A purchasing body for regional hospitals is tendering for a self-contained electric drive wheel: one unit with its own motor, energy store and control. It goes under laundry, meal and waste trolleys that staff now push by hand. Trolleys come from several makers, so the wheel must fit the fork they share, with no power or control cable to the vehicle. The driver commands it from a wireless tiller. Switched off, it must roll freely; parking is left to the trolley's own brake. On and off, battery state and link state must show on the wheel.

The hospitals' workshops must be able to renew a worn tread without opening the electrics. Call-offs total about 2,000 wheels a year. This is a mid-priced product: purchase price counts, but so do ten years of upkeep.

The fork offers a flat rear cheek and, opposite it, a 25 mm spacer ring with a 16 mm pilot under 6 mm long. An M8 screw passes through each cheek on the wheel's axis. The rear cheek has two M5 screws, 50 mm either side of the axis, for torque.

The maker has machining, gear cutting, sheet-metal, welding and electronics assembly shops, with suppliers for castings, forgings, extrusions, stampings, plastics, rubber, heat treatment and coatings.

| Need | Target or limit |
|---|---|
| Wheel diameter | 300 mm |
| Between fork faces | 141 mm |
| Load | 300 kg; 1,500 N sideways at the floor |
| Wheel torque | 17.4 N m rated, 52 N m peak |
| Output | 200 W |
| Top driven speed | 159 rpm (9 km/h) |
| Running time | 1.2 h at 200 W output |
| Recharge | 4 h at most, from 24 V, 4 A chargers |
| Mass | 20 kg at most |
| Protection | IP54, −10 to 40 °C |
| Lost command | braking begins within 0.2 s |

## Design

**What the wheel has to carry**

- Vertical load: 300 kg × 9.81 = 2,940 N.
- A side skid of 1,500 N acts 150 mm below the axle, so it adds 225 N m of tilt.
- Rated output: 17.4 N m at 110 rpm is 200 W.
- The fork must hold back the full 52 N m.

**Design decisions**

1. **The axle stands still and the casing turns with all the electrics.** Motor, battery and controller ride in the casing with the tread. The alternative is a standing battery inside a turning tyre. Its keypad and socket need a standing side plate of about 220 mm, with a seal round it. Seal drag torque grows with the square of diameter, so that is (220/25)² = 77 times the drag of a 25 mm shaft seal. With all the electrics turning, no cable crosses a joint. The price is that keypad and socket stop at any angle.

2. **A small geared motor, not a direct drive.** An 85 mm frameless motor gives 2 N m rated and 6 N m peak.
   - Through 10 to 1, the wheel's 52 N m asks 5.2 N m, or about 5.5 with tooth losses.
   - A direct motor at the same magnetic loading needs 8.7 times the bore² × length, for instance a 200 mm bore and 15 mm stack. Its copper grows by about (200/52) × (27/38) = 2.7, and so does its copper loss, from a battery that is already tight.

3. **One helical stage that drives backwards.** A 12-tooth pinion rolls round a fixed 120-tooth gear, module 1, helix 20°, at 70.24 mm centres.
   - Peak tooth force is 52 / 0.06385 = 814 N, with 814 × tan 20° = 296 N of thrust.
   - With one pair of teeth in contact, the stress is 190 × 2.37 × √(814 × 1.1 / (12.77 × 18)) = 890 MPa, so both are case-hardened 16MnCr5.
   - The pinion is shifted by +0.5 module, because 12 plain teeth would be undercut.
   - It is cut on the rotor shaft. A 6203 beside it takes about 1.3 kN and a 6001 the far end. The 11 mm neck sees about 130 MPa.

4. **Twenty nickel-metal hydride D cells opposite the motor.** They give 20 × 1.2 V × 10 Ah = 240 Wh and weigh 3.5 kg.
   - Lithium cells would save about 2 kg, but they need cell-by-cell protection and dangerous-goods handling for spares. The 20 kg limit doesn't force that, but the running time does.
   - Twelve cells lie on a 95 mm radius and eight on 60 mm. Their centre is about 25 mm from the axle, against roughly 1.7 kg of motor at 70 mm on the other side, so about 86 of the motor's 119 kg mm is balanced.

5. **A deep drum and a shallow cover.** Gear, motor and battery go into the drum from one side. Both are A380 die castings, since their ribs, posts and domes would be slow to machine at 2,000 a year.
   - A 240 mm spigot with 0.1 mm play centres the cover. One dowel in a radial slot only clocks it, so the two can't fight.
   - The motor stands on the drum, which takes its heat. With 50 W of loss for an hour, 180 kJ goes into about 13 kg of metal and cells: some 20 K even without cooling.

6. **Axle and bearings.** The fork's pilot asks for a 16 mm bore, so a 25 mm axle leaves a 4.5 mm wall and takes 6205 bearings, 99 mm apart.
   - In a skid one bearing carries 1,470 + 225,000/99 = 3.7 kN, about half its static rating.
   - The rear bearing is fixed by shoulder, retainer, axle collar and circlip. The front one slides against a wave washer, so heat can't load the pair.
   - The outer rings sit 0.028 mm tight. At 40 K warmer, aluminium gives back about 0.023 mm, so retaining compound backs the fit.

7. **Holding to the fork.** A 16 mm shaft in the axle's bore takes both M8 screws. It ends 6 mm short at the front, so the screws clamp the axle itself. A collar on the axle's 22 mm hexagon passes torque to the two M5 screws: 52 / 0.1 = 520 N each.

8. **A tyre that comes off alone.** Polyurethane rubber of 80 Shore A, 25 mm thick, is bonded to a steel band pressed on the drum 0.1 mm tight.
   - With about 0.7 MPa of pressure and friction of 0.1, it holds some 600 N m.
   - Bonding the tread straight to the drum would save the band, but then a worn tread means stripping the casing.
   - Two bayonet rings cover the edges. Each twists 8° and is locked by two M5 screws.

9. **Control and stopping.** The controller lies inside the cover, its power stage over a cast bar that leads heat out. At 95 rpm/V the motor gives 0.1 N m/A, so 5.5 N m asks about 55 A, too much for a 50 A bridge; this one is rated 60 A peak. The winding could drive the wheel faster than 9 km/h, so the controller holds it to 159 rpm. Radio and processor each keep a 0.1 s timer running. If either runs out, logic shorts the motor, which brakes the wheel.

10. **Keeping water out and leads in place.** Two 25 × 35 lip seals, an O-ring on the spigot, sealed casing screws, a socket gasket and a bonded keypad close the casing; a membrane vent evens its pressure. Leads from motor and battery are held by clips and combs. A moulded fence keeps their loops out of the joint, and the gear lid's tube keeps them off the axle.

**Making**

- Drum, cover, flange rings, motor foot and motor shield: die-cast with draft. Drum, cover, foot and shield are machined only at seats, faces, grooves and holes; the rings need no machining.
- Axle, mounting shaft and rotor shaft: turned from bar, seats ground. Motor tube: turned from thick-walled tube.
- Gear: forged, because bar would lose most of its weight round the hub and in the dish; then turned, broached, hobbed and hardened.
- Collar, retainer and tread band: laser-cut. The band is then rolled, welded and bored.
- Tread and keypad: moulded rubber. Lid, fence and cell holders: injection-moulded.
- Links and tabs: stamped. Pads: cut on a steel-rule die. Circuit boards: etched, fitted with parts and reflowed.
- Bought: motor kit, cells, bearings, seals, plugs, socket, fuse, cut-out and fasteners.

**Assembly**

1. Fit the rear bearing and circlip to the axle, press them into the drum and screw on the retainer.
2. Fit key, gear, circlip and lid.
3. Build and test the motor on the bench. Slide it down two 30 mm dowels, which guide it before the chamfered teeth meet, and screw it down.
4. Bond and weld the battery, then screw it in. Add the fence and lay the leads.
5. Fit out the cover. Hold it 80 mm up, plug in the leads, battery last, and close it.
6. Press in the lip seals, press on the tyre from behind and lock both rings.
7. Add the collar and the mounting shaft.

For a new tread, the wheel leaves its fork, and only the rings and tyre come off it. To reach the electrics, again with the wheel out of its fork, take off the front ring, undo eight M5 screws and push the cover off by its two jacking threads.

**Check against the brief**

- Diameter 300 mm, fork gap 141 mm: met.
- Load and skid: met for axle and bearings (in a skid the axle sees 56 MPa, or about 46 × 4 = 184 MPa with the notch of its circlip groove, against a yield of 750 MPa for 42CrMo4 when ordered quenched and tempered; a bearing carries 3.7 of 7.8 kN); casing castings, tread and fork joint to be tested.
- Torque: to be tested, with the winding's heat. The motor needs 5.5 N m against 6 at peak, and about 1.85 against 2 rated.
- Output 200 W: to be tested. With tooth losses the motor must give 1.85 N m at 1,100 rpm, or 213 W, which a 200 W motor would miss. This one is rated for 2 N m at that speed, or 230 W, in the same length; a longer stack has no room, as the magnets run 1.5 mm from the shield.
- Top speed: to be tested, on a low battery too. There the motor must reach 1,590 rpm on 20 V; wound for 70 rpm/V, it would stop short at 1,400 even without load. At 80 % efficiency 50 W are lost. If all of that fell in the winding, 1.85 N m would slow the motor by 50 / 1.85 = 27 rad/s, or 258 rpm. So it needs (1,590 + 258) / 20 = 92.4 rpm/V, and has 95.
- Running time: missed. 240 Wh / 200 W is 1.2 h before losses, and about 1 h at an assumed 80 % efficiency. Lithium cells would close this gap, so the pack must change to them, with no less than 20 V when empty, no more than the socket's 30 V when full, and over 200 × 1.2 / 0.8 = 300 Wh, by as much as ageing and the measured efficiency ask. That costs the protection and handling named in 4 and a bigger vent for a failing cell's gas; charging below 0 °C, or after a run at 40 °C that leaves the pack near 60 °C, has to be worked out, and the motor must brake on its shorted winding there, as it would charge them too.
- Recharge: about 12 Ah / 4 A = 3 h, or 300 Wh / 24 V / 4 A = 3.1 h before losses with lithium, where 4 h allow up to 384 Wh; to be tested. A full pack stands well above 24 V, so the buyer must also state the chargers' end voltage.
- Mass: met, 17.2 kg with the mounting shaft, against 20 kg.
- IP54: to be tested.
- −10 to 40 °C: to be tested. At −10 °C the tyre's fit keeps only about 0.02 mm, so two lugs on the cover also key the band.
- Lost command: 0.1 s timers; to be tested, with the current that the shorted winding sends through the bridge.
- Wireless command: to be tested at every wheel angle, as the radio sits in an aluminium casing and has only the 30 × 11 mm opening behind the keypad.
- Free rolling when switched off: to be tested. The gear drives backwards, but on a low battery, above 95 × 20 / 10 = 190 rpm, the motor starts to charge the battery and drags.
- On, battery and link states shown: by three lamps, but these can stop behind the fork's front cheek. The buyer has to give its outline; if it hides them, they must be repeated on the other side of the hub.
- Tread renewed without opening the electrics: the casing stays shut, but the job takes a press of 5 kN or more. Whether the hospitals' workshops have one must be asked.
- Price and ten years of upkeep: not costed. How many packs, treads and seals a wheel uses up in that time has to be worked out.

Other weak spots: the battery can only be changed in a workshop, the teeth are not ground after hardening, which leaves their contact and noise to be tested, and the collar's behaviour under overload still has to be tested.

The model that follows still has the old pack and vent, and no protection for lithium cells. The pack holds up its release, since the running time hangs on it.

design.py (build123d, millimetres) builds the pieces and their assembly, and ends with product, the parts list, where each made piece names the folder of its shop programs. Its other words: bodies: what moves as one, the first standing still; joins: how the copies of a body hold; joints: a tree, each at 0 in the pose drawn; flexible: thin and springy; couples: gears, screws, belts and cables; rolls: how it runs on the floor; cables: drawn only; order: each copy with the way it comes from, and how far; show: about six seconds of the product at work; stands: false if it is held, hung or bolted down; mounted: what a wall, door or bench holds; along: threaded on before the wire is fixed; part_of: the larger machine; in_place: wound, tied or threaded where it sits; carries: the load of its use; yearly: how many are made in a year; spec: the ratings, loads, sizes and flows of such a product; turn: leaves its place by turning; drives: what moves each axis; tools: tool points with their payload. Part 1 of 2:

FILE: design.py
"""Self-contained 300 mm drive wheel. The axle stands still; casing, motor, battery and controller turn with the tread.
Pieces are drawn in the hub's frame: z along the axle toward the keypad side, y up, the origin at the wheel's centre."""
import functools
import math

from build123d import *


# Tread
tread_r, tread_half, tread_edge, seat_r, rebate_r = 150, 51.5, 4, 125, 139
shoulder_z = 48  # band, rebates and casing shoulders end on this plane
band_press, band_lead, band_notch_w = 0.1, (0.5, 2), 16.8  # the band is this tight on the drum, whose friction then carries over 600 N m
drive_lug_angles, drive_lug_w, drive_lug_r, jack_r = (90, 270), 16, 128.5, 123.2

# Side wall, the same on drum and cover
face_z, field_r0, field_r1, field_depth = 65.5, 32.5, 62.5, 0.5
dome_mid, seam_r, seam_z = (88, 64.1), 109.3, 62
side_wall, shoulder_wall, root_z, draft, stock = 4.4, 4.5, 61.8, 1.5, 0.5
hub_r, hub_z = 31, 38.5
main_bearing, main_bearing_z = (25, 52, 15, 33.6), 42  # 6205: bore, outside, width, inner ring
seat_press = 0.028  # P7 seats, as the outer rings turn under the load: they grip to 60 C, and by retaining compound beyond
retainer_radii, retainer_t, retainer_screw_r, retainer_screw_angles = (22.5, 43), 3, 38, range(0, 360, 90)
seal_d, seal_w, seal_lip_r, relief_r, relief_z = 35, 5, 16.5, 22.5, 59
rib_angles, rib_w, rib_r = range(0, 360, 30), 3.2, 107

# Flange ring, its bayonet and its lock screws
ring_bore_r, ring_r, ring_lip_z, ring_mid, ring_brow, ring_wall = 110.2, 138, 51, (121, 59.8), (133.2, 55.4), 3
window_angles, window_r, window_size = (45, 135, 225, 315), 120.5, (7.5, 12)
skirt_r, hook_r, hook_w, hook_z, twist = 124, 119, 7.4, 52.2, 8
skirt_wall, hook_rib_spread = 4.6, 2
lug_r, lug_w, lug_z, bayonet_play = 121.5, 15, 55.5, 0.2
stop_r, stop_w, stop_gap, lock_ramp = 115, 3, 0.25, 0.6
lock_r, lock_rise, lock_seat_z, lock_seat_r, lock_boss_r, lock_boss_z = 113, 3.5, 60, 4.7, 6, 37.5
lock_angles = (lock_rise, 180 - lock_rise)

# Joint of drum and cover
drum_r, drum_bore_r, rim_z, flange_z, joint_z, spigot_r, spigot_bore_r = 122.5, 117.1, 42.8, 43, 36, 120, 115.4
spigot_play = 0.1  # on the diameter, off the cover's spigot
o_ring, o_groove_d, o_groove_w, o_ring_z = (233, 2), 236.8, 2.7, 39.4  # stretched 1.6 %, squeezed 20 %
o_ring_lead = (1.1, 2.4)  # radial and axial: the drum's mouth is 1.4 wider than the ring
band_bore_r, band_notch_depth = drum_r - band_press / 2, shoulder_z - flange_z
casing_screw_r, casing_screw_angles, casing_dowel_angle = 114.5, [22.5 + 45 * k for k in range(8)], 270
casing_boss_r, scallop_r, scallop_z = 5.5, 2.4, 20
screw_seal_size = (5, 9, 1)  # lip, outside, thickness: the screws pass inside the O-ring
dowel_d, dowel_len, dowel_depth, dowel_fit = 4, 12, 6, 0.02  # tight in the drum, as much play in cover and foot
dowel_slot, dowel_slot_depth, dowel_lead, dowel_pilot_d = 5, 6.5, 0.5, 3.8  # the cover's seat for its dowel is this long, along the radius
guide_len, guide_depth, guide_slot, guide_lead = 30, 8, 5.5, 0.6  # the motor's dowels guide it from 3 before the teeth meet
vent_r, vent_angle, vent_hole_d, vent_d = 113.5, 90, 3, 7

# Keypad and socket
keypad_y, keypad_size, keypad_top_z = -54, (62, 21), 65.1
key_x, key_d, key_rise, lamp_xs, lamp_y, lamp_d = -20, 14, 0.8, (-5.5, 7.5, 20.5), -3, 4
keypad_floor_z, keypad_board_t, pad_z = 61.6, 1, 58.6
key_room_h, plunger_d, plunger_z = 1.9, 3, 1.7  # over the board; the plunger ends about 0.15 off the switch, which closes after 0.25 more
opening_x, opening_size, tail_at, resistor_dx = 3, (30, 11), (12, 2.5), -3.6
pin_d, pin_len, insert_press, gasket_squeeze = 1, 12, 0.06, 0.2
socket_y, bezel_d, socket_bore_d, gasket_d, socket_seat_z, gasket_t, bezel_t = -80.5, 24, 16, 26, 63, 1, 2.8
socket_key_angle, socket_key_size = 225, (0.8, 1.5)
socket_thread_d, socket_flat, socket_nut, socket_end_z, insert_z, pin_circle_r = 20, 9.3, (24, 3), 51, 58, 4

# Axle, shaft and collar
axle_d, axle_bore_d, axle_len, axle_front_z, shaft_recess, shaft_thread = 25, 16, 141, 67.5, 6, 8
axle_back_z, shaft_thread_depth = axle_front_z - axle_len, 20
gear_seat_d, axle_collar_d, washer_gap, hex_af, hex_len, plating = 30, 33, 1.5, 22, 7, 0.01
gear_key, gear_key_depth = (8, 7, 18), 4  # DIN 6885 A
axle_clip, gear_clip = (23.9, 1.2, 1.3), (28.6, 1.5, 1.6)  # groove diameter, ring, groove width
collar_t, collar_hub_r, collar_arm_r, collar_arm_w, collar_fillet = 6, 21, 50, 14, 8
collar_play, clamp_len = 0.1, 12

# One helical stage, 10 to 1
module, helix, pressure_angle, pinion_teeth, gear_teeth, shift, backlash = 1, 20, 20, 12, 120, 0.5, 0.1
mesh_z, gear_w, pinion_w, tooth_lead = -42, 18, 20, 1
tip_cut, case_depth = 0.15, 0.2  # the pinion's tips are turned down to a land of 0.5, which keeps a tough core under the case
gear_rim_r, gear_hub_r, gear_hub_z0, gear_hub_z1 = 52, 21, -37.5, -17.5
face_module = module / math.cos(math.radians(helix))
motor_y = face_module * (pinion_teeth + gear_teeth) / 2
gear_tip_r = face_module * gear_teeth / 2 + module * (1 - shift)
pinion_tip_r = face_module * pinion_teeth / 2 + module * (1 + shift) - tip_cut
chamber_r, pinion_chamber_r, chamber_wall, chamber_rib_z, drum_rib_z = 68, 12, 3, -54, -45
shroud_z, shroud_t, shroud_screw_r, shroud_screw_angles = -32, 2.5, 73.5, range(0, 360, 60)
guard_r, guard_wall, guard_top_z, foot_seal_size = 21.1, 1.9, 40.5, (42, 50, 1.5)  # the seal's bore, outside and thickness; it is squeezed to 1

# Motor, about its own axis
motor_r, foot_z, foot_t, motor_floor_t, tube_top_z, motor_spigot_h = 46, -28.5, 6, 4, 32, 2.5
foot_x, foot_dy, foot_r, tie_r, tie_angles, ear_r = 53, 12.2, 6, 49, (25, 155, 240, 300), 4.5
stator_d, stator_bore_d, stator_yoke, stator_z, stack, slots, tooth_w, end_turn = 85, 52, 5, -8, 26, 12, 7, 6
tube_step_d, rotor_d, rotor_bore_d, rotor_top_z, poles, magnet_t = 82, 51, 20, 25, 10, 3
rotor_key, rotor_key_depth, rotor_key_z = (6, 6, 20), 3.5, 8
drive_bearing, drive_bearing_z, end_bearing, end_bearing_z = (17, 40, 12, 24.4), -23, (12, 28, 8, 17.1), 27
drive_clip, drive_lip_r, drive_lip_t = (42.5, 1.75, 1.85), 17.5, 1.7  # circlip and lip take the teeth's thrust, one each way
shaft_press, seat_play = 0.01, 0.01  # m5 on the rotor shaft, H7 in the shields
neck_d, neck_z, rotor_collar_d, rotor_step_d = 11, -23, 24, 16
shield_t, shield_ear_z, shield_cap_z, rotor_washer_t = 3.5, 37, 39.5, 1
grommet_r, grommet_angles, grommet_size = 30, (0, 180), (8, 11, 14)  # bore, hole, flange
lead_slot_w, fence_screw_r, fence_screw_angles = 5, 35, (40, 140)
hall_z, hall_radii, hall_span, hall_screw_r, hall_screw_angles, hall_sensor_r = 30, (19.5, 37), 130, 29, (-52, 52), 23.5
foot_top_z, foot_hub_z = foot_z + foot_t, drive_bearing_z + drive_bearing[2] + drive_lip_t
foot_screws = [(sx * foot_x, sy * foot_dy) for sx in (-1, 1) for sy in (-1, 1)]

# Battery: twenty D cells (IEC HR20) in two arcs opposite the motor
cell_d, cell_len, pack_z, holder_floor, cup_h, cup_wall, cell_play = 33, 60.5, -28, 2, 12, 2, 0.15
outer_arc, inner_arc = (95, 12, 22.5), (60, 8, 33.75)  # radius, cells, pitch
pillars, pillar_tip_r = [(77, 202.5), (77, 270), (77, 337.5), (101, 47), (101, 133)], 5.4
post_r, fin_r, fin_drop, post_play, post_lead, seat_lead = 4, 5, 1.2, 0.2, 0.3, 1
sleeve_size, washer_size, cell_ring_size = (4.5, 7, 55), (4.3, 9, 0.8), (17.5, 32, 0.4)  # bore, outside, length
fuse_cell, cutout_cell, thermistor_cell = 10, 16, 14  # fuse and cut-out each take the place of the link after that cell
link_size, tab_size, link_t, strip_corner, channel_w = (46, 12), (16, 12), 0.4, 3, 13
pack_pad_radii, pack_pad_span, pack_pad_t, pack_pad_hole_d = (46, 104), 258, 1.5, 10
thermistor_angle, thermistor_size, thermistor_clip = 175, (3, 10), (60, 30, 45)  # on the side toward the axle; the clip's place and heading
lead_d, lead_angles, clip_reach, clip_size, clip_rise = 3.2, (250, 130), 16, 10, 2.8  # the way plus and minus leave their cells
cell_z0 = pack_z + holder_floor
cell_z1 = cell_z0 + cell_len
pack_top_z = cell_z1 + holder_floor
pillar_seat = (pack_top_z - pack_z - sleeve_size[2]) / 2

# Fence round the leads' service loops
fence_r, fence_y0, fence_y1, fence_corner, fence_wall, fence_foot, fence_top_z = 103, 14, 85.5, 10, 2.2, 5, 53.5
comb_x, comb_finger, comb_slot, comb_lead_z = 15, (6, 2.2), 2.9, 45.2

# Controller, in its own frame (parts up, x mirrored)
board_z, board_t, board_radii, board_notch_r, tail_slot_w, cover_rib_z = 52.5, 1.6, (36, 100), 16, 5, 55
board_screws = [(s * x, y) for s in (-1, 1) for x, y in ((92, -27), (35, -25), (28, -89))]
bridge_at, heat_bar_size, thermal_pad_t, thermal_pad_gap = (63, -36), (46, 6), 1, 0.85
connectors = {  # place along the board's edge; width, depth, height of the header; reach of the plug
    "battery": (88, 15.5, 14.2, 8, 8), "phase": (63, 21, 14.2, 8, 8), "winding": (43, 6, 7.6, 4.8, 3),
    "hall": (-45.5, 14, 7.6, 4.8, 3), "keypad": (-68.5, 12, 7.6, 4.8, 3), "socket": (-85, 16, 7.6, 4.8, 3), "thermistor": (-57.5, 6, 7.6, 4.8, 3)}
power_pins, power_pin_y, power_hole_d = {"battery": (2, 7.2), "phase": (3, 6)}, -16.35, 2.7  # count and pitch

# Tapped holes: pitch of each thread, and the depth of thread at each place
pitches = {3: 0.5, 4: 0.7, 5: 0.8, 8: 1.25}
lock_depth, casing_depth, motor_depth, pack_depth, shroud_depth, board_depth = 13, 9.5, 11.5, 11, 8.5, 7.5
countersunk_m3 = (3.4, 6.72)  # clearance hole and countersink for ISO 10642
BASE = (Align.CENTER, Align.CENTER, Align.MIN)


def polar(r, angle):
    return r * math.cos(math.radians(angle)), r * math.sin(math.radians(angle))


def around(r, angles, z=0):
    """Places on a circle, each with its x pointing outward."""
    return [Location((*polar(r, a), z), (0, 0, a)) for a in angles]


def arc_of_cells(r, count, pitch):
    return [polar(r, 270 + pitch * (k - (count - 1) / 2)) for k in range(count)]


cells = arc_of_cells(*outer_arc) + arc_of_cells(*inner_arc)[::-1]  # in series, from plus to minus
pillar_places = [polar(*p) for p in pillars]
link_cells = dict(enumerate((n for n in range(1, len(cells)) if n not in (fuse_cell, cutout_cell)), 1))  # each link joins this cell and the next
terminals = list(zip((cells[0], cells[-1]), lead_angles))


def section(*corners):
    """A half section in the XZ plane. A corner is (r, z) or (r, z, fillet); [r, z] in square brackets is a point that an arc passes through."""
    with BuildSketch() as sketch:
        with BuildLine():
            ring = [*corners, corners[0]]
            for before, here, after in zip([None, *ring], ring, ring[1:]):
                if isinstance(here, list):
                    ThreePointArc(before[:2], tuple(here), after[:2])
                elif not isinstance(after, list):
                    Line(here[:2], after[:2])
        make_face()
        for r, z, radius in (c for c in corners if len(c) == 3):
            fillet(sketch.vertices().sort_by_distance((r, z, 0))[0], radius)
    return Plane.XZ * sketch.face()


def boss(radius, tip, root, angle=draft):
    """A drafted round boss or core pin: `radius` at the height `tip`, wider at `root`."""
    wide = radius + abs(root - tip) * math.tan(math.radians(angle))
    radii = (radius, wide) if tip < root else (wide, radius)
    return Solid.make_cone(*radii, abs(root - tip), Plane.XY.offset(min(tip, root)))


def post(radius, tip, root, angle, lead):
    """A boss whose tip is chamfered by `lead`."""
    below = tip + math.copysign(lead, root - tip)
    return boss(radius, below, root, angle) + boss(radius - lead, tip, below, 45)


def core_pin(mouth, depth):
    """A short tapered lead, cored in a boss that is drilled afterwards."""
    return boss(1.3, mouth + depth, mouth, 2.5)


def block(length, width, corner, tip, root, angle=draft):
    """A drafted rib, pad or pocket: length by width with round corners at the height `tip`, wider at `root`."""
    grow = abs(root - tip) * math.tan(math.radians(angle))
    with BuildPart() as part:
        with BuildSketch():
            if corner * 2 >= width:
                SlotOverall(length + 2 * grow, width + 2 * grow)
            else:
                RectangleRounded(length + 2 * grow, width + 2 * grow, corner + grow)
        extrude(amount=abs(root - tip), taper=angle)
    return part.part.moved(Location((0, 0, root), (180 if tip < root else 0, 0, 0)))


def blind_hole(d, depth, up=False, tapped=True):
    """A tapped or reamed hole with its mouth at z = 0, chamfered, over a deeper drilled hole."""
    core, more = (d - pitches[d], 2 * pitches[d]) if tapped else (round(d - 0.2, 1), 1)
    way = 1 if up else -1
    corners = [(0, 0), (d / 2 + 0.3, 0), (d / 2, 0.3), (d / 2, depth), (core / 2, depth), (core / 2, depth + more), (0, depth + more + core / 2 / math.tan(math.radians(70)))]
    with BuildPart() as hole:
        revolve(section(*[(r, way * z) for r, z in corners]), Axis.Z)
    return hole.part


def sector(r0, r1, middle, span, corner):
    """A ring sector with round corners."""
    with BuildSketch() as sketch:
        with BuildLine():
            inner, outer = (CenterArc((0, 0), r, middle - span / 2, span) for r in (r0, r1))
            Line(inner @ 0, outer @ 0)
            Line(inner @ 1, outer @ 1)
        make_face()
        fillet(sketch.vertices(), corner)
    return sketch.sketch


# ---------------------------------------------------------------- casing

@functools.cache
def side_casting(hub_end):
    """The domed side that drum and cover share, as cast: bearing hub, shoulder, bayonet lugs and lock bosses."""
    bore, inner_z, under_z = main_bearing[1] / 2 - stock, face_z - field_depth - side_wall, shoulder_z - shoulder_wall
    floor_z, lip_z = main_bearing_z + main_bearing[2] - stock, face_z - seal_w + stock
    with BuildPart() as side:
        revolve(section(
            (seal_d / 2 - stock + 0.1, face_z), (field_r0, face_z), (field_r0 + 0.3, face_z - field_depth), (field_r1 - 0.3, face_z - field_depth),
            (field_r1, face_z), list(dome_mid), (seam_r, seam_z, 0.5), (seam_r + 0.3, shoulder_z, 0.5), (drum_bore_r + 2, shoulder_z), (drum_bore_r + 2, under_z),
            (seam_r - side_wall + 0.6, under_z, 2), (seam_r - side_wall, seam_z - side_wall + 0.4, 2), [dome_mid[0], dome_mid[1] - side_wall], (field_r1, inner_z),
            (hub_r + 0.6, inner_z, 1.5), (hub_r, hub_end, 1), (bore + 0.2, hub_end), (bore - 0.3, floor_z, 0.8), (relief_r - stock + 0.1, floor_z), (relief_r - stock, relief_z - stock),
            (seal_lip_r - stock, relief_z - stock), (seal_lip_r - stock, lip_z), (seal_d / 2 - stock - 0.2, lip_z)), Axis.Z)
        # bayonet lugs, cored from inside
        with Locations(around((seam_r - 2 + lug_r) / 2, window_angles)):
            add(block(lug_r - seam_r + 2, lug_w, 1.5, lug_z, shoulder_z - 1, 2))
        with Locations(around(seam_r - 1, window_angles)):
            add(block(10, lug_w - 8, 1.5, lug_z - 3.5, under_z - 1, 3), mode=Mode.SUBTRACT)
        with Locations(around(lock_r, lock_angles)):
            add(post(lock_boss_r - 0.5, lug_z, shoulder_z - 1, 2, lock_ramp))
            add(boss(lock_boss_r - 1.5, lock_boss_z, under_z + 1, 3))
            add(boss(lock_seat_r, lock_seat_z, face_z, 3), mode=Mode.SUBTRACT)
            add(boss(lock_seat_r - 0.5, lug_z, lock_seat_z, 3), mode=Mode.SUBTRACT)
            add(core_pin(lug_z, -11), mode=Mode.SUBTRACT)
    return side.part


@functools.cache
def side_cuts(hub_end):
    """What is machined on both sides: bearing and seal seats, the bayonet groove and the lock screws' threads."""
    bore, floor_z, lip_z = (main_bearing[1] - seat_press) / 2, main_bearing_z + main_bearing[2], face_z - seal_w
    groove_r, groove_z = hook_r - 0.5, hook_z + bayonet_play
    with BuildPart() as cuts:
        revolve(section((0, hub_end), (bore + 0.5, hub_end), (bore, hub_end + 0.5), (bore, floor_z), (relief_r, floor_z), (relief_r, relief_z), (seal_lip_r, relief_z),
                        (seal_lip_r, lip_z), (seal_d / 2, lip_z), (seal_d / 2, face_z - 0.4), (seal_d / 2 + 0.3, face_z), (0, face_z)), Axis.Z)
        revolve(section((groove_r, shoulder_z), (seat_r, shoulder_z), (seat_r, groove_z), (groove_r, groove_z)), Axis.Z)
        with Locations(around(lock_r, lock_angles, lug_z)):
            add(blind_hole(5, lock_depth))
    return cuts.part


def rib(r0, r1, angle, tip, root):
    return around((r0 + r1) / 2, [angle])[0] * block(r1 - r0, rib_w - 0.6, 0.8, tip, root, 2)


@functools.cache
def drum_casting():
    """The deep rear half as cast. All of its inside is."""
    under_z, top_z, floor = shoulder_wall - shoulder_z, rim_z + stock, -root_z
    wall_angles = [*casing_screw_angles, casing_dowel_angle]
    with BuildPart() as drum:
        mirror(side_casting(main_bearing_z - stock), Plane.XY)
        revolve(section((drum_bore_r - 3, -shoulder_z), (drum_r + 0.3, -shoulder_z), (drum_r + 1.1, top_z), (spigot_r - stock + 0.2, top_z), (spigot_r - stock, joint_z + stock),
                        (drum_bore_r + 1.4, joint_z + stock), (drum_bore_r, under_z, 2), (drum_bore_r - 3, under_z)), Axis.Z)
        # the wall bends in round each screw, so that it stays even
        with Locations(around(casing_screw_r, wall_angles)):
            add(wall_boss(joint_z + stock, under_z - 1))
            add(core_pin(joint_z + stock, -11), mode=Mode.SUBTRACT)
        with Locations(around(casing_screw_r + 8, wall_angles)):
            add(block(16 + 2 * scallop_r, 2 * scallop_r, scallop_r, scallop_z, -shoulder_z - 0.2, 1), mode=Mode.SUBTRACT)
        # gear chamber
        add(chamber_walls())
        for angle in rib_angles:
            add(rib(hub_r - 1, chamber_r + 2 + (angle == 90) * 14, angle, chamber_rib_z, floor))
            if angle not in (60, 120):  # the motor's pads stand there
                add(rib(chamber_r + 1 + (angle == 90) * 14, rib_r, angle, drum_rib_z, floor))
        with Locations(around(shroud_screw_r, shroud_screw_angles)):
            add(boss(3.5, shroud_z, floor))
        with Locations(around(retainer_screw_r, retainer_screw_angles)):
            add(boss(3.2, stock - main_bearing_z, floor))
        # motor pads: two screw bosses and a dowel boss on a web
        with Locations((0, motor_y)):
            with Locations(foot_screws):
                add(boss(4, foot_z + stock, floor, 1))
            with Locations(around(foot_x, (0, 180))):
                add(boss(3.6, foot_z + stock, floor, 1))
                add(block(2 * foot_dy, 3.6, 1, foot_z + stock, floor, 1).rotate(Axis.Z, 90))
        # battery posts: the tip finds the holder's chamfered seat from 2 mm aside, then three fins centre it
        with Locations(pillar_places):
            add(post(post_r, pack_z + pillar_seat, floor, 1, post_lead))
        with Locations([around(r, [angle])[0] for r, angle in pillars]), PolarLocations(fin_r / 2, 3):
            add(block(fin_r, 2, 0.8, pack_z + pillar_seat - fin_drop, floor, 1))
        for r, angle in pillars[:3]:
            add(rib(chamber_r + 1, r, angle, shroud_z - 3, floor))
    return drum.part


def wall_boss(tip, root):
    """A screw boss that runs straight out into the drum's wall."""
    with BuildPart() as lobe:
        with BuildSketch(Plane.XY.offset(root)):
            r = casing_boss_r + (tip - root) * math.tan(math.radians(1))
            Circle(r)
            Rectangle(r, 2 * r, align=(Align.MIN, Align.CENTER))
        extrude(amount=tip - root, taper=1)
    return lobe.part


def chamber_walls():
    """The wall round gear and pinion."""
    with BuildPart() as walls:
        for y, r in ((0, chamber_r), (motor_y, pinion_chamber_r)):
            with Locations((0, y)):
                add(boss(r + chamber_wall, shroud_z, -root_z))
        for y, r in ((0, chamber_r), (motor_y, pinion_chamber_r)):
            with Locations((0, y)):
                add(boss(r, shroud_z, -root_z, -draft), mode=Mode.SUBTRACT)
    return walls.part


def make_drum():
    lead_r, lead_z = o_ring_lead
    with BuildPart() as drum:
        add(drum_casting())
        mirror(side_cuts(main_bearing_z), Plane.XY, mode=Mode.SUBTRACT)
        # seat for the band, rim and spigot bore, turned
        revolve(section((drum_r - 1, -shoulder_z), (drum_r, 1 - shoulder_z), (drum_r, rim_z - 0.3), (drum_r - 0.3, rim_z), (spigot_r + lead_r, rim_z), (spigot_r, rim_z - lead_z), (spigot_r, joint_z),
                        (rib_r, joint_z), (rib_r, shoulder_z), (seat_r, shoulder_z), (seat_r, -shoulder_z)), Axis.Z, mode=Mode.SUBTRACT)
        # the hub is faced flush with the bearing, for its retainer
        with Locations((0, 0, -main_bearing_z)):
            Cylinder(retainer_radii[1], retainer_t, align=BASE, mode=Mode.SUBTRACT)
            with Locations(around(retainer_screw_r, retainer_screw_angles)):
                add(blind_hole(3, shroud_depth), mode=Mode.SUBTRACT)
        with Locations(around(casing_screw_r, casing_screw_angles, joint_z)):
            add(blind_hole(5, casing_depth), mode=Mode.SUBTRACT)
        with Locations(around(casing_screw_r, [casing_dowel_angle], joint_z)):
            add(blind_hole(dowel_d - dowel_fit, dowel_depth, tapped=False), mode=Mode.SUBTRACT)
        with Locations((0, motor_y, foot_z)):
            with Locations(around(foot_x, (0, 180))):
                Box(12, 2 * foot_dy + 12, 2, align=BASE, mode=Mode.SUBTRACT)
                add(blind_hole(dowel_d - dowel_fit, guide_depth, tapped=False), mode=Mode.SUBTRACT)
            with Locations(foot_screws):
                add(blind_hole(4, motor_depth), mode=Mode.SUBTRACT)
        with Locations([(*p, pack_z + pillar_seat) for p in pillar_places]):
            add(blind_hole(4, pack_depth), mode=Mode.SUBTRACT)
        with Locations(around(shroud_screw_r, shroud_screw_angles, shroud_z)):
            add(blind_hole(3, shroud_depth), mode=Mode.SUBTRACT)
    return drum.part


def make_bearing_retainer():
    """Clamps the rear 6205's outer ring against its shoulder, and so takes side skids and the teeth's thrust"""
    with BuildPart() as retainer:
        add(flat_ring(*(2 * r for r in retainer_radii), retainer_t))
        with Locations(around(retainer_screw_r, retainer_screw_angles, retainer_t)):
            CounterSinkHole(*(d / 2 for d in countersunk_m3), counter_sink_angle=90)
    return retainer.part


@functools.cache
def cover_casting():
    """The keypad side as cast. All of its inside is."""
    under_z, end_z, edge_r = shoulder_z - shoulder_wall, joint_z - stock, drum_r - 0.2
    with BuildPart() as cover:
        add(side_casting(hub_z))
        revolve(section((spigot_bore_r - 1.3, shoulder_z), (edge_r - 0.2, shoulder_z), (edge_r, flange_z - stock), (spigot_r + stock + 0.1, flange_z - stock), (spigot_r + stock - 0.1, end_z),
                        (spigot_bore_r + 0.3, end_z), (spigot_bore_r - 0.2, under_z, 0.8), (spigot_bore_r - 1.3, under_z)), Axis.Z)
        with Locations(around((spigot_r + drive_lug_r) / 2, drive_lug_angles)):
            add(block(drive_lug_r - spigot_r - 0.4, drive_lug_w - 0.4, 1, shoulder_z, flange_z - stock, 2))
        with Locations(around(casing_screw_r, [*casing_screw_angles, casing_dowel_angle])):
            add(boss(casing_boss_r - 0.6, end_z, under_z + 1, 3))
            add(core_pin(end_z, 8), mode=Mode.SUBTRACT)
        for angle in rib_angles:
            if angle not in (210, 270):  # the heat bar and the keypad's pocket stand there
                add(rib(hub_r - 1, rib_r, angle, cover_rib_z, root_z))
        with Locations([(-x, y) for x, y in board_screws]):
            add(boss(3.5, board_z, root_z, 3))
        with Locations((-bridge_at[0], bridge_at[1])):
            add(block(*heat_bar_size, 1, board_z + thermal_pad_gap, root_z, 3))
        # keypad pocket, with an opening for the tail and the antenna
        with Locations((0, keypad_y)):
            add(block(keypad_size[0] + 7, keypad_size[1] + 7, keypad_size[1], pad_z, root_z, 10))
        with Locations((0, socket_y)):
            add(boss(gasket_d / 2 + 2.5, pad_z, root_z, 10))
            add(boss(gasket_d / 2 + 0.1, socket_seat_z, face_z + 1, 4), mode=Mode.SUBTRACT)
        with Locations((0, keypad_y)):
            add(block(keypad_size[0] + 0.4, keypad_size[1] + 0.4, keypad_size[1], keypad_floor_z, face_z + 1, 3), mode=Mode.SUBTRACT)
        with Locations((opening_x, keypad_y)):
            add(block(*opening_size, opening_size[1], keypad_floor_z, pad_z - 1, 5), mode=Mode.SUBTRACT)
        add(socket_hole(), mode=Mode.SUBTRACT)
    return cover.part


def socket_hole():
    """Panel hole for an M20 x 1 socket, with the flat that keeps it from turning."""
    with BuildPart() as hole:
        with BuildSketch(Plane((0, socket_y, pad_z))):
            Circle(socket_thread_d / 2 + 0.35)
            with Locations((0, -socket_flat - 0.35)):
                Rectangle(socket_thread_d, 4, align=(Align.CENTER, Align.MAX), mode=Mode.SUBTRACT)
        extrude(amount=socket_seat_z - pad_z, taper=3)
    return hole.part


def dowel_seat():
    """The spigot centres the cover and the dowel only clocks it, so its seat is a radial slot, milled from a drilled hole"""
    width, r, drilled = dowel_d + dowel_fit, dowel_pilot_d / 2, dowel_slot_depth + 1
    with BuildPart() as seat:
        with BuildSketch():
            SlotOverall(dowel_slot, width)
        extrude(amount=dowel_slot_depth)
        add(block(dowel_slot, width, width, dowel_lead, 0, 45))
        revolve(section((0, 0), (r, 0), (r, drilled), (0, drilled + r / math.tan(math.radians(70)))), Axis.Z)
    return seat.part


def make_cover():
    r, groove_r, z0, z1 = spigot_r - spigot_play / 2, o_groove_d / 2, o_ring_z - o_groove_w / 2, o_ring_z + o_groove_w / 2
    with BuildPart() as cover:
        add(cover_casting())
        add(side_cuts(hub_z), mode=Mode.SUBTRACT)
        # spigot with the O-ring's groove, turned
        revolve(section((rib_r, joint_z), (r - 0.3, joint_z), (r, joint_z + 0.5), (r, z0), (groove_r, z0), (groove_r, z1), (r, z1), (r, flange_z), (drive_lug_r + 1, flange_z),
                        (drive_lug_r + 1, joint_z - 2), (rib_r, joint_z - 2)), Axis.Z, mode=Mode.SUBTRACT)
        # M5 jacking threads outside the seal: two casing screws, run in here, push the cover off the drum's rim
        with Locations(around(jack_r, drive_lug_angles, flange_z)):
            Cylinder(5 / 2, shoulder_z - flange_z, align=BASE, mode=Mode.SUBTRACT)
        with Locations(around(casing_screw_r, casing_screw_angles, joint_z)):
            Cylinder(5.3 / 2, shoulder_z - joint_z + 1, align=BASE, mode=Mode.SUBTRACT)
        with Locations(around(casing_screw_r, [casing_dowel_angle], joint_z)):
            add(dowel_seat(), mode=Mode.SUBTRACT)
        with Locations([(-x, y, board_z) for x, y in board_screws]):
            add(blind_hole(3, board_depth, up=True), mode=Mode.SUBTRACT)
        with Locations(around(vent_r, [vent_angle], flange_z - 1)):
            Cylinder(vent_hole_d / 2, shoulder_z - flange_z + 1, align=BASE, mode=Mode.SUBTRACT)
    return cover.part


def ring_window():
    """The window through which the die forms the top of a bayonet hook."""
    return block(window_size[0] - 0.4, window_size[1] - 0.4, 1.8, hook_z, face_z, 2)


def make_flange_ring():
    top_z, (brow_r, brow_z), w = seam_z - 0.1, ring_brow, ring_wall
    with BuildPart() as ring:
        revolve(section((ring_bore_r, top_z), list(ring_mid), (brow_r, brow_z, 1.5), (brow_r + 1.4, ring_lip_z, 0.6), (ring_r - 0.2, ring_lip_z, 1.2), (ring_r, shoulder_z),
                        (brow_r - 1.4, shoulder_z), (brow_r - 2.4, brow_z - 2.2, 0.8), (skirt_r + skirt_wall + 0.1, brow_z - 1.6, 0.8), (skirt_r + skirt_wall - 0.3, shoulder_z), (skirt_r, shoulder_z),
                        (skirt_r - 0.4, brow_z + 0.5, 0.8), (ring_bore_r + 0.2, top_z - w)), Axis.Z)
        # a bayonet hook under each window, and two ribs behind it
        with Locations(around(skirt_r + skirt_wall + 1.3, [a + s * hook_rib_spread for a in window_angles for s in (-1, 1)])):
            add(block(5, 2.2, 0.8, shoulder_z + bayonet_play, brow_z - 0.8, 3))
        with Locations(around((hook_r + skirt_r + 1) / 2, window_angles)):
            add(block(skirt_r + 1 - hook_r, hook_w, 0.8, shoulder_z + bayonet_play, hook_z, 3))
        with Locations(around(window_r + 0.2, window_angles)):
            add(ring_window(), mode=Mode.SUBTRACT)
        # a stop beside each hook meets the lug when the lock screws are in line
        with Locations(around((stop_r + skirt_r + 1) / 2, window_angles)), Locations((0, (lug_w + stop_w) / 2 + stop_gap)):
            add(block(skirt_r + 1 - stop_r, stop_w, 0.8, hook_z, ring_mid[1] - 1.7, 2))
        # seats of the lock screws
        with Locations(around(lock_r, lock_angles)):
            add(post(lock_boss_r, lug_z, lock_seat_z - 0.3, 3, lock_ramp))
        add(boss(ring_bore_r, top_z, shoulder_z, math.degrees(math.atan(0.2 / w))), mode=Mode.SUBTRACT)
        with Locations(around(lock_r, lock_angles)):
            add(boss(lock_seat_r, lock_seat_z, face_z, 3), mode=Mode.SUBTRACT)
        with Locations(around(lock_r - 3, lock_angles)):
            add(block(6 + 5.4, 5.4, 2.7, lock_seat_z + 0.1, lug_z - 1, 3), mode=Mode.SUBTRACT)
    return ring.part


def lug_rooms():
    """Room in band and tread for the cover's two lugs"""
    with BuildPart() as rooms:
        with Locations(around(drive_lug_r + 0.7, drive_lug_angles, flange_z)):
            Box(drive_lug_r - spigot_r, band_notch_w, band_notch_depth, align=(Align.MAX, Align.CENTER, Align.MIN))
    return rooms.part


def make_tread():
    """Polyurethane of 80 Shore A, bonded to the blasted, phosphated and primed band."""
    with BuildPart() as tread:
        revolve(section((seat_r, -shoulder_z), (rebate_r, -shoulder_z), (rebate_r + 0.2, -tread_half, 0.8), (tread_r, -tread_half, tread_edge),
                        (tread_r, tread_half, tread_edge), (rebate_r + 0.2, tread_half, 0.8), (rebate_r, shoulder_z), (seat_r, shoulder_z)), Axis.Z)
        add(lug_rooms(), mode=Mode.SUBTRACT)
    return tread.part


def make_tread_band():
    """A press-on band. It stops on the cover's lugs, which also key it in hard frost, when the fit eases"""
    lead_r, lead_z = band_lead
    with BuildPart() as band:
        revolve(section((band_bore_r, lead_z - shoulder_z), (band_bore_r + lead_r, -shoulder_z), (seat_r, -shoulder_z), (seat_r, shoulder_z), (band_bore_r + lead_r, shoulder_z), (band_bore_r, shoulder_z - lead_z)), Axis.Z)
        add(lug_rooms(), mode=Mode.SUBTRACT)
    return band.part


# ---------------------------------------------------------------- axle and gear stage

def axle_outline():
    """Radius and height along the axle, from the hexagon's end to the keypad side."""
    r, seat, collar, c = axle_d / 2 - 0.005 - plating, gear_seat_d / 2 - 0.005 - plating, axle_collar_d / 2, 0.5
    shoulder = main_bearing_z - washer_gap
    return [(r - c, axle_back_z), (r, axle_back_z + c), (r, -main_bearing_z), (collar, -main_bearing_z), (collar, gear_hub_z0), (seat, gear_hub_z0),
            (seat, shoulder - c), (seat - c, shoulder), (r, shoulder), (r, axle_front_z - c), (r - c, axle_front_z)]


def keyway(key, depth, seat_d, z):
    """A keyway with round ends on the -y side of a shaft."""
    with BuildPart() as way:
        with BuildSketch(Plane((0, depth - seat_d / 2, z), (0, 0, 1), (0, -1, 0))):
            SlotOverall(key[2], key[0])
        extrude(amount=key[1])
    return way.part


axle_grooves = [(axle_clip, -main_bearing_z - main_bearing[2] - axle_clip[2]), (gear_clip, gear_hub_z1)]  # DIN 471
gear_key_z = (gear_hub_z0 + gear_hub_z1) / 2


def make_axle():
    """The bore is 16 H7 once plated, for the vehicle's 16 mm shaft; seats for two 6205 bearings and 25 mm lip seals."""
    bore = axle_bore_d / 2 + plating
    with BuildPart() as axle:
        revolve(section(*axle_outline(), (bore + 0.4, axle_front_z), (bore, axle_front_z - 0.4), (bore, axle_back_z + 0.4), (bore + 0.4, axle_back_z)), Axis.Z)
        for (d, _, w), z in axle_grooves:
            revolve(section((d / 2, z), (axle_collar_d, z), (axle_collar_d, z + w), (d / 2, z + w)), Axis.Z, mode=Mode.SUBTRACT)
        add(keyway(gear_key, gear_key_depth, gear_seat_d, gear_key_z), mode=Mode.SUBTRACT)
        with BuildSketch(Plane.XY.offset(axle_back_z)):
            Circle(axle_d)
            RegularPolygon(hex_af / 2, 6, major_radius=False, mode=Mode.SUBTRACT)
        extrude(amount=hex_len, mode=Mode.SUBTRACT)
    return axle.part


def make_mounting_shaft():
    """Lies in the axle's bore; an M8 screw through each cheek of the vehicle's fork goes into it. It is shorter than the axle, so that these screws
    clamp the axle end to end, between the rear cheek and the fork's 25 mm spacer ring, whose pilot enters the recess and stays clear of the shaft."""
    r, z0, z1 = axle_bore_d / 2 - 0.02 - plating, axle_back_z, axle_front_z - shaft_recess
    with BuildPart() as shaft:
        revolve(section((0, z0), (r - 0.5, z0), (r, z0 + 0.5), (r, z1 - 0.5), (r - 0.5, z1), (0, z1)), Axis.Z)
        for z in (z0, z1):
            with Locations((0, 0, z)):
                add(blind_hole(shaft_thread, shaft_thread_depth, up=z < 0), mode=Mode.SUBTRACT)
    return shaft.part


def collar_outline():
    with BuildSketch() as outline:
        Circle(collar_hub_r)
        SlotCenterToCenter(2 * collar_arm_r, collar_arm_w)
        fillet([v for v in outline.vertices() if abs(v.X) < collar_hub_r], collar_fillet)
    return outline.sketch


def make_reaction_collar():
    """A closed ring, broached to the axle's hexagon; the M3 screw bears on a flat and takes up the play. Two M5 screws fix the arms to the vehicle,
    each with 520 N at peak torque"""
    with BuildPart() as collar:
        with BuildSketch():
            add(collar_outline())
            RegularPolygon((hex_af + collar_play) / 2, 6, major_radius=False, mode=Mode.SUBTRACT)
        extrude(amount=collar_t)
        with Locations(around(collar_arm_r, (0, 180), collar_t)):
            Hole(5 / 2)
        with BuildSketch(Plane((0, 0, collar_t / 2), z_dir=(0, 1, 0))):
            Circle(3 / 2)
        extrude(amount=collar_hub_r, mode=Mode.SUBTRACT)
    return collar.part


def helical_teeth(teeth, x, tip_r, hand, width, phase):
    """A toothed disc about the mesh plane; x is its profile shift, hand +1 is right-handed, and a tooth stands at `phase` on that plane."""
    pitch_r, normal = face_module * teeth / 2, math.radians(pressure_angle)
    alpha = math.atan(math.tan(normal) / math.cos(math.radians(helix)))
    base_r, root_r = pitch_r * math.cos(alpha), pitch_r - module * (1.25 - x)
    half = (face_module * (math.pi / 2 + 2 * x * math.tan(normal)) - backlash) / (2 * pitch_r) + math.tan(alpha) - alpha
    start_r = max(root_r + 0.25 * module, base_r + 0.01 * module)
    flank = []
    for r in (start_r, (start_r + tip_r) / 2, tip_r):
        roll = math.acos(base_r / r)
        flank.append((r, math.degrees(half - math.tan(roll) + roll)))
    foot, hollow = ((root_r + up * module, flank[0][1] + math.degrees(out * module / root_r)) for up, out in ((0, 0.25), (0.07, 0.07)))
    turn = hand * math.degrees(width * math.tan(math.radians(helix)) / pitch_r)
    edges, step = [], 360 / teeth
    for k in range(teeth):
        middle = phase - turn / 2 + k * step
        rise, fall = ([Vector(*polar(r, middle + s * a), mesh_z - width / 2) for r, a in (foot, hollow, *flank)] for s in (-1, 1))
        following = Vector(*polar(root_r, middle + step - foot[1]), mesh_z - width / 2)
        edges += [Edge.make_three_point_arc(*rise[:3]), Edge.make_three_point_arc(*rise[2:]), Edge.make_line(rise[4], fall[4]),
                  Edge.make_three_point_arc(*fall[:1:-1]), Edge.make_three_point_arc(*fall[2::-1]), Edge.make_line(fall[0], following)]
    return Solid.extrude_linear_with_rotation(Face(Wire(edges)), (0, 0, mesh_z - width / 2), (0, 0, width), turn)


def tooth_chamfer(tip_r, z, way):
    """What is turned off the teeth's ends at the face z, which looks along `way`, so that they find their mesh."""
    with BuildPart() as corner:
        revolve(section((tip_r - tooth_lead - 0.5, z + way * 0.5), (tip_r + 0.5, z + way * 0.5), (tip_r + 0.5, z - way * (tooth_lead + 0.5))), Axis.Z)
    return corner.part


def make_gear():
    """The fixed gear, dished over the drum's hub"""
    z0, z1, bore = mesh_z - gear_w / 2, mesh_z + gear_w / 2, gear_seat_d / 2
    with BuildPart() as gear:
        add(helical_teeth(gear_teeth, -shift, gear_tip_r, -1, gear_w, 90 + 180 / gear_teeth))
        add(tooth_chamfer(gear_tip_r, z1, 1), mode=Mode.SUBTRACT)
        revolve(section((0, z1), (gear_hub_r, z1), (gear_hub_r, gear_hub_z1 - 0.5), (gear_hub_r - 0.5, gear_hub_z1), (0, gear_hub_z1)), Axis.Z)
        revolve(section((0, z0), (gear_rim_r, z0), (gear_rim_r - 1.5, gear_hub_z0, 3), (bore + 0.5, gear_hub_z0), (bore, gear_hub_z0 + 0.5), (bore, gear_hub_z1 - 0.5),
                        (bore + 0.5, gear_hub_z1), (0, gear_hub_z1)), Axis.Z, mode=Mode.SUBTRACT)
        with Locations((0, 0, gear_hub_z0)):
            Box(gear_key[0], gear_keyway_to, gear_hub_z1 - gear_hub_z0, align=(Align.CENTER, Align.MAX, Align.MIN), mode=Mode.SUBTRACT)
    return gear.part


gear_keyway_to = gear_seat_d / 2 + gear_key[1] - gear_key_depth + 0.3


def make_shroud():
    """The lid of the gear chamber, bedded on liquid gasket. Its tube runs close round the gear's hub and on into the cover's: it keeps the grease in
    and every lead off the standing axle. The foot seal and the sealed 6203 close the pinion's hole"""
    top = shroud_z + shroud_t
    with BuildPart() as shroud:
        with BuildSketch(Plane.XY.offset(shroud_z)) as plate:
            Circle(chamber_r + chamber_wall)
            with Locations((0, motor_y)):
                Circle(foot_seal_size[1] / 2 + 1)
            with Locations(around(shroud_screw_r, shroud_screw_angles)):
                Circle(5.5)
            fillet([v for v in plate.vertices() if abs(math.hypot(v.X, v.Y) - chamber_r - chamber_wall) < 0.01 and abs(v.Y) > 0.01], 2)
        extrude(amount=shroud_t)
        with BuildSketch(Plane.XY.offset(shroud_z)):
            add(sector(chamber_r - 2, chamber_r - 0.3, 270, 336, 0.5))
        extrude(amount=-2.5)
        add(boss(guard_r + guard_wall, guard_top_z, top, 0.5))
        add(boss(guard_r, guard_top_z, shroud_z, 0.5), mode=Mode.SUBTRACT)
        with BuildSketch(Plane.XY.offset(shroud_z)):
            with Locations((0, motor_y)):
                Circle(pinion_tip_r + 1)
        extrude(amount=shroud_t, mode=Mode.SUBTRACT)
        with Locations(around(shroud_screw_r, shroud_screw_angles, top)):
            CounterSinkHole(*(d / 2 for d in countersunk_m3), counter_sink_angle=90)
    return shroud.part


def make_foot_seal():
    """Closed-cell NBR sponge between shroud and motor foot"""
    return flat_ring(*foot_seal_size)


# ---------------------------------------------------------------- motor

def rotor_shaft_outline():
    """Radius and height along the rotor shaft, from the pinion's shoulder to the far end."""
    z, seat, end, rotor, collar_z = mesh_z + pinion_w / 2, (drive_bearing[0] + shaft_press) / 2, (end_bearing[0] + shaft_press) / 2, rotor_bore_d / 2 - 0.015, drive_bearing_z + drive_bearing[2]
    top = end_bearing_z + end_bearing[2]
    return [(neck_d / 2, z), (neck_d / 2, neck_z - 1.5), (seat - 0.5, neck_z), (seat, neck_z + 0.5), (seat, collar_z), (rotor_collar_d / 2, collar_z), (rotor_collar_d / 2, stator_z),
            (rotor, stator_z), (rotor, rotor_top_z - 0.5), (rotor - 0.5, rotor_top_z), (rotor_step_d / 2, rotor_top_z), (rotor_step_d / 2, end_bearing_z), (end, end_bearing_z), (end, top - 0.5), (end - 0.5, top)]


def make_rotor_shaft():
    """The pinion is cut on the shaft; the neck gives the hob its run-out."""
    outline = rotor_shaft_outline()
    with BuildPart() as shaft:
        add(helical_teeth(pinion_teeth, shift, pinion_tip_r, 1, pinion_w, 270))
        add(tooth_chamfer(pinion_tip_r, mesh_z - pinion_w / 2, -1), mode=Mode.SUBTRACT)
        revolve(section((0, outline[0][1]), *outline, (0, outline[-1][1])), Axis.Z)
        add(keyway(rotor_key, rotor_key_depth, rotor_bore_d, rotor_key_z), mode=Mode.SUBTRACT)
    return shaft.part


def motor_flange(root, tip):
    """The round flange of foot and shield, with its four ears."""
    with BuildPart() as flange:
        add(boss(motor_r - 0.2, tip, root, 2))
        with Locations(around(tie_r - 2, tie_angles)):
            add(block(2 * ear_r + 4, 2 * ear_r, ear_r, tip, root, 2))
    return flange.part


@functools.cache
def foot_casting():
    bore, top, floor, lip_under = drive_bearing[1] / 2 - stock, foot_top_z + stock, foot_z + motor_floor_t, foot_hub_z - drive_lip_t - stock
    hub_top, spigot, spigot_top = foot_hub_z, tube_step_d / 2 + stock, foot_top_z + motor_spigot_h
    with BuildPart() as foot:
        add(motor_flange(foot_z - stock, top))
        add(block(2 * (foot_x + foot_r), 2 * (foot_dy + foot_r), foot_r, top, foot_z - stock, 2))
        revolve(section((0, spigot_top), (spigot, spigot_top), (spigot + 0.1, top, 0.5), (spigot + 1, top), (spigot + 1, floor), (0, floor)), Axis.Z)
        revolve(section((bore + 4.5, hub_top, 1), (bore + 5, floor, 1.5), (spigot - 4.5, floor, 1.5), (spigot - 4.2, spigot_top), (spigot - 4.2, hub_top + 1), (bore + 4.5, hub_top + 1)), Axis.Z, mode=Mode.SUBTRACT)
        revolve(section((0, hub_top), (bore + 4.5, hub_top), (bore + 5, floor + 1.5), (bore + 5, floor), (0, floor)), Axis.Z)
        revolve(section((0, foot_z - stock), (bore + 0.25, foot_z - stock), (bore - 0.3, lip_under, 0.5), (drive_lip_r + 0.1, lip_under), (drive_lip_r, hub_top), (0, hub_top)), Axis.Z, mode=Mode.SUBTRACT)
    return foot.part


def make_motor_foot():
    """The drive-end shield: it holds the 6203 bearing between a lip and a circlip, and stands on the drum's pads, on one dowel in a hole and one in a slot."""
    bore, lip_z, spigot, spigot_top = (drive_bearing[1] + seat_play) / 2, foot_hub_z - drive_lip_t, tube_step_d / 2 - 0.02, foot_top_z + motor_spigot_h
    far, guide_d = 2 * foot_x, dowel_d + dowel_fit
    with BuildPart() as foot:
        add(foot_casting())
        split(bisect_by=Plane.XY.offset(foot_z))
        revolve(section((spigot - 0.5, spigot_top), (spigot, spigot_top - 0.5), (spigot, foot_top_z), (far, foot_top_z), (far, spigot_top)), Axis.Z, mode=Mode.SUBTRACT)
        revolve(section((0, foot_z), (bore + 0.5, foot_z), (bore, foot_z + 0.5), (bore, lip_z), (0, lip_z)), Axis.Z, mode=Mode.SUBTRACT)
        with Locations((0, 0, drive_bearing_z - drive_clip[2])):
            Cylinder(drive_clip[0] / 2, drive_clip[2], align=BASE, mode=Mode.SUBTRACT)
        with Locations((0, 0, foot_top_z)):
            with Locations(foot_screws):
                Hole(4.5 / 2)
            with Locations(around(tie_r, tie_angles)):
                Hole(4 / 2)
        with Locations(Location((foot_x, 0, foot_z), (180, 0, 0))):
            CounterSinkHole(guide_d / 2, guide_d / 2 + guide_lead, counter_sink_angle=90)
        with BuildSketch(Plane((-foot_x, 0, foot_z))):
            SlotOverall(guide_slot, guide_d)
        extrude(amount=foot_t, mode=Mode.SUBTRACT)
        with Locations((-foot_x, 0)):
            add(block(guide_slot, guide_d, guide_d, foot_z + guide_lead, foot_z, 45), mode=Mode.SUBTRACT)
    return foot.part


def tube_bore():
    """Radius and height along the motor tube's bore, from the top down."""
    seat, step = stator_d / 2 + 0.02, tube_step_d / 2
    return [(seat + 0.5, tube_top_z), (seat, tube_top_z - 0.5), (seat, stator_z), (step, stator_z), (step, foot_top_z + 0.5), (step + 0.5, foot_top_z)]


def make_motor_tube():
    with BuildPart() as tube:
        revolve(section(*tube_bore(), (motor_r, foot_top_z), (motor_r, tube_top_z)), Axis.Z)
    return tube.part


@functools.cache
def shield_casting():
    bore, under, top = end_bearing[1] / 2 - stock, tube_top_z - stock, tube_top_z + shield_t
    floor, hub_end, spigot, spigot_end = end_bearing_z + end_bearing[2] + rotor_washer_t, end_bearing_z - 0.5, stator_d / 2 + stock, tube_top_z - motor_spigot_h
    with BuildPart() as shield:
        add(motor_flange(under, top))
        with Locations(around(tie_r, tie_angles)):
            add(boss(ear_r - 0.4, shield_ear_z, top, 5))
        revolve(section((0, shield_cap_z), (bore + 3, shield_cap_z), (bore + 4.5, top, 1.5), (spigot + 1, top), (spigot + 1, under), (spigot + 0.1, under, 0.5), (spigot, spigot_end),
                        (spigot - 3.7, spigot_end), (spigot - 3.7, hub_end), (0, hub_end)), Axis.Z)
        revolve(section((bore + 4, hub_end), (bore + 4.3, tube_top_z, 1), (spigot - 4, tube_top_z, 1), (spigot - 3.7, spigot_end), (spigot - 3.7, hub_end)), Axis.Z, mode=Mode.SUBTRACT)
        revolve(section((0, hub_end), (bore + 0.2, hub_end), (bore - 0.3, floor - stock, 0.5), (bore - 3, floor - stock), (bore - 3.5, floor + 0.6, 0.8), (0, floor + 0.6)), Axis.Z, mode=Mode.SUBTRACT)
        with Locations(around(hall_screw_r, hall_screw_angles)):
            add(boss(3.2, hall_z, tube_top_z, 5))
        with Locations(around(fence_screw_r, fence_screw_angles)):
            add(boss(3.5, shield_cap_z, top, 5))
        add(lead_ways(), mode=Mode.SUBTRACT)
    return shield.part


@functools.cache
def lead_ways():
    """The grommets' holes, each open to the shield's rim, so that leads are laid in with their plugs on."""
    top, reach = tube_top_z + shield_t, motor_r + 6 - grommet_r
    with BuildPart() as ways:
        with Locations(around(grommet_r, grommet_angles)):
            add(boss(grommet_size[1] / 2, top, tube_top_z - motor_spigot_h, 4))
            with Locations((reach / 2, 0)):
                add(block(reach, lead_slot_w, 1, top, tube_top_z - motor_spigot_h, 4))
    return ways.part


def make_motor_shield():
    """The far end shield: it holds the 6001 bearing and the Hall board, and lets the leads out."""
    bore, floor, hub_end = (end_bearing[1] + seat_play) / 2, end_bearing_z + end_bearing[2] + rotor_washer_t, end_bearing_z - 0.5
    spigot, spigot_end, far = stator_d / 2, tube_top_z - motor_spigot_h, 2 * tie_r
    with BuildPart() as shield:
        add(shield_casting())
        revolve(section((spigot - 0.5, spigot_end), (spigot, spigot_end + 0.5), (spigot, tube_top_z), (far, tube_top_z), (far, spigot_end)), Axis.Z, mode=Mode.SUBTRACT)
        revolve(section((0, hub_end), (bore + 0.5, hub_end), (bore, hub_end + 0.5), (bore, floor), (0, floor)), Axis.Z, mode=Mode.SUBTRACT)
        with Locations(around(tie_r, tie_angles, shield_ear_z)):
            Hole(4.5 / 2)
        with Locations(around(hall_screw_r, hall_screw_angles, hall_z) + around(fence_screw_r, fence_screw_angles, shield_cap_z)):
            Hole(3 / 2)
    return shield.part

def make_stator():
    yoke_r, bore = stator_d / 2 - stator_yoke, stator_bore_d / 2
    with BuildPart() as stator:
        with BuildSketch(Plane.XY.offset(stator_z)):
            Circle(bore + 2)
            with PolarLocations(bore, slots, 180 / slots):
                Rectangle(6, 2.5, mode=Mode.SUBTRACT)
            with PolarLocations((bore + stator_d / 2) / 2, slots):
                Rectangle(stator_d / 2 - bore - 2, tooth_w)
            Circle(bore, mode=Mode.SUBTRACT)
        extrude(amount=stack)
        revolve(section((yoke_r, stator_z), (stator_d / 2, stator_z), (stator_d / 2, stator_z + stack), (yoke_r, stator_z + stack)), Axis.Z)
    return stator.part


def make_stator_coil():
    r0, side = stator_bore_d / 2 + 2.4, 3.7
    with BuildPart() as coil:
        with BuildSketch(Plane((r0, 0, stator_z + stack / 2), (0, 1, 0), (1, 0, 0))):
            RectangleRounded(tooth_w + 2 * side, stack + 2 * end_turn, end_turn)
            Rectangle(tooth_w, stack, mode=Mode.SUBTRACT)
        extrude(amount=8)
    return coil.part


def make_magnet_rotor():
    """Ten magnets on a keyed steel hub; they reach past the stack to work the Hall latches."""
    with BuildPart() as rotor:
        with BuildSketch(Plane.XY.offset(stator_z)):
            Circle(rotor_d / 2)
            with PolarLocations(rotor_d / 2, poles):
                Rectangle(2 * magnet_t, 2, mode=Mode.SUBTRACT)
            Circle(rotor_bore_d / 2, mode=Mode.SUBTRACT)
            Rectangle(rotor_key[0], rotor_bore_d / 2 + rotor_key[1] - rotor_key_depth + 0.3, align=(Align.CENTER, Align.MAX), mode=Mode.SUBTRACT)
        extrude(amount=rotor_top_z - stator_z)
    return rotor.part


def make_hall_board():
    with BuildPart() as board:
        extrude(sector(*hall_radii, 180, hall_span, 1.5), board_t, (0, 0, 1))
        with Locations(around(hall_screw_r, [180 - a for a in hall_screw_angles], board_t)):
            Hole(3.2 / 2)
    return board.part


def make_grommet():
    bore, hole, flange = (d / 2 for d in grommet_size)
    z0, z1 = tube_top_z, tube_top_z + shield_t
    with BuildPart() as grommet:
        revolve(section((bore, z0 - 1.2), (flange, z0 - 1.2, 0.5), (flange, z0), (hole, z0), (hole, z1), (flange, z1), (flange, z1 + 1.2, 0.5), (bore, z1 + 1.2)), Axis.Z, 357)
    return grommet.part


def fence_plan(width):
    """A band of this width inside the fence's outline: an arc on each side, and a chord that clears the motor's tie screws."""
    with BuildSketch() as plan:
        for inset, mode in ((0, Mode.ADD), (width, Mode.SUBTRACT)):
            side = Circle(fence_r - inset, mode=Mode.PRIVATE) & Rectangle(2 * fence_r, 2 * (fence_y1 - inset), mode=Mode.PRIVATE)
            add(side.face().fillet_2d(fence_corner - inset, side.vertices().group_by(Axis.Y)[-1]), mode=mode)
        with Locations((0, fence_y0)):
            Rectangle(2 * fence_r, 2 * fence_r, align=(Align.CENTER, Align.MAX), mode=Mode.SUBTRACT)
    return plan.sketch


fence_screws = [(x, motor_y + y) for x, y in (polar(fence_screw_r, a) for a in fence_screw_angles)]


def make_lead_fence():
    """Stands on the motor's shield and keeps the service loops out of the casing's joint; the motor's leads are pressed into its two combs."""
    floor_z, (screw_x, screw_y), (finger_l, finger_w) = shield_cap_z + fence_wall, fence_screws[0], comb_finger
    with BuildPart() as fence:
        with BuildSketch(Plane.XY.offset(shield_cap_z)):
            add(fence_plan(fence_foot))
            with Locations((0, (motor_y + fence_y1) / 2 - 3)):
                RectangleRounded(2 * comb_x + finger_l + 2, fence_y1 - motor_y + 4, 1)
            with Locations((0, screw_y - 2)):
                RectangleRounded(2 * screw_x + 10, 14, 1.5)
            with Locations(fence_screws):
                Circle(3.4 / 2, mode=Mode.SUBTRACT)
        extrude(amount=fence_wall)
        with BuildSketch(Plane.XY.offset(floor_z)):
            add(fence_plan(fence_wall))
        extrude(amount=fence_top_z - floor_z, taper=1)
        with Locations((0, motor_y)), GridLocations(2 * comb_x, comb_slot + finger_w, 2, 2):
            add(block(finger_l, finger_w, 0.6, fence_top_z, floor_z, 0.5))
    return fence.part


# ---------------------------------------------------------------- battery

def between(a, b, z=0):
    """The place midway between two cells, with x along the line that joins them."""
    return Location(((a[0] + b[0]) / 2, (a[1] + b[1]) / 2, z), (0, 0, math.degrees(math.atan2(b[1] - a[1], b[0] - a[0]))))


@functools.cache
def holder_openings():
    """What opens to a holder's outer face: the channel for the links, and the chamfered seats for posts and washers."""
    with BuildPart() as openings:
        with BuildSketch():
            for a, b in zip(cells, cells[1:] + cells[:1]):
                with Locations(between(a, b)):
                    Rectangle(math.dist(a, b), channel_w)
            with Locations(cells):
                Circle(channel_w / 2 + 3)
        extrude(amount=holder_floor, dir=(0, 0, 1))
        with Locations(pillar_places):
            add(boss(fin_r + post_play, pillar_seat, 0, 1))
            add(boss(fin_r + post_play, seat_lead, 0, 45))
    return openings.part


def make_cell_holder():
    """Twenty cups; the links lie in channels through their floors. The pillars of the two holders meet round steel sleeves, which take the screws' load."""
    height, cup_r = holder_floor + cell_len / 2, cell_d / 2 + cell_play
    with BuildPart() as holder:
        with Locations(cells):
            add(boss(cup_r + cup_wall, cup_h, 0, 1))
        with Locations(pillar_places):
            add(boss(pillar_tip_r, height, 0, 3))
        for p in pillar_places:
            for c in (c for c in cells if math.dist(c, p) < cell_d):
                with Locations(between(p, c)):
                    add(block(math.dist(c, p), 2, 0.5, cup_h - 1, 0, 1))
        with Locations(cells):
            add(boss(cup_r, holder_floor, cup_h + 1, 0.6), mode=Mode.SUBTRACT)
        with Locations(pillar_places):
            add(boss(sleeve_size[1] / 2 + 0.03, pillar_seat, height, 0.6), mode=Mode.SUBTRACT)
        add(holder_openings(), mode=Mode.SUBTRACT)
    return holder.part


def make_pack_sleeve():
    return flat_ring(*sleeve_size)


def make_pack_washer():
    return flat_ring(*washer_size)


def make_cell():
    """An industrial flat-top cell; the plus cap is at the top, a little proud of the can's rim."""
    r, h = cell_d / 2, cell_len / 2
    rim = h - cell_ring_size[2]
    with BuildPart() as cell:
        revolve(section((0, -h), (r, -h, 0.8), (r, rim, 0.8), (r - 3, rim), (r - 3, h - 1), (r / 2, h - 1), (r / 2, h), (0, h)), Axis.Z)
    return cell.part


def make_cell_ring():
    """Fish paper on the can's rim, under the link that leaves the plus cap."""
    return flat_ring(*cell_ring_size)


def strip_holes(size):
    """Place and diameter of the hole at each end of a strip, which splits the welding current."""
    return [(s * (size[0] / 2 - 5), 3) for s in (-1, 1)]


def strip_blank(size):
    with BuildSketch() as blank:
        RectangleRounded(*size, strip_corner)
        for x, d in strip_holes(size):
            with Locations((x, 0)):
                Circle(d / 2, mode=Mode.SUBTRACT)
    return blank.sketch


def make_cell_link():
    with BuildPart() as link:
        extrude(strip_blank(link_size), link_t)
    return link.part


def make_terminal_tab():
    with BuildPart() as tab:
        extrude(strip_blank(tab_size), link_t)
    return tab.part


def strap(body_len):
    with BuildPart() as unit:
        Box(link_size[0], link_size[1] - 2, link_t, align=BASE)
        Box(body_len, link_size[1] - 1, 1.8, align=BASE)
    return unit.part


def make_strap_fuse():
    return strap(14)


def make_thermal_cutout():
    return strap(16)


def pack_pad_blank():
    with BuildSketch() as blank:
        add(sector(*pack_pad_radii, 270, pack_pad_span, 3))
        with Locations(pillar_places[:3]):
            Circle(fin_r + seat_lead, mode=Mode.SUBTRACT)
        with Locations(cells[0], cells[-1]):
            Circle(pack_pad_hole_d / 2, mode=Mode.SUBTRACT)
    return blank.sketch


def make_pack_pad():
    with BuildPart() as pad:
        extrude(pack_pad_blank(), pack_pad_t, (0, 0, 1))
    return pad.part
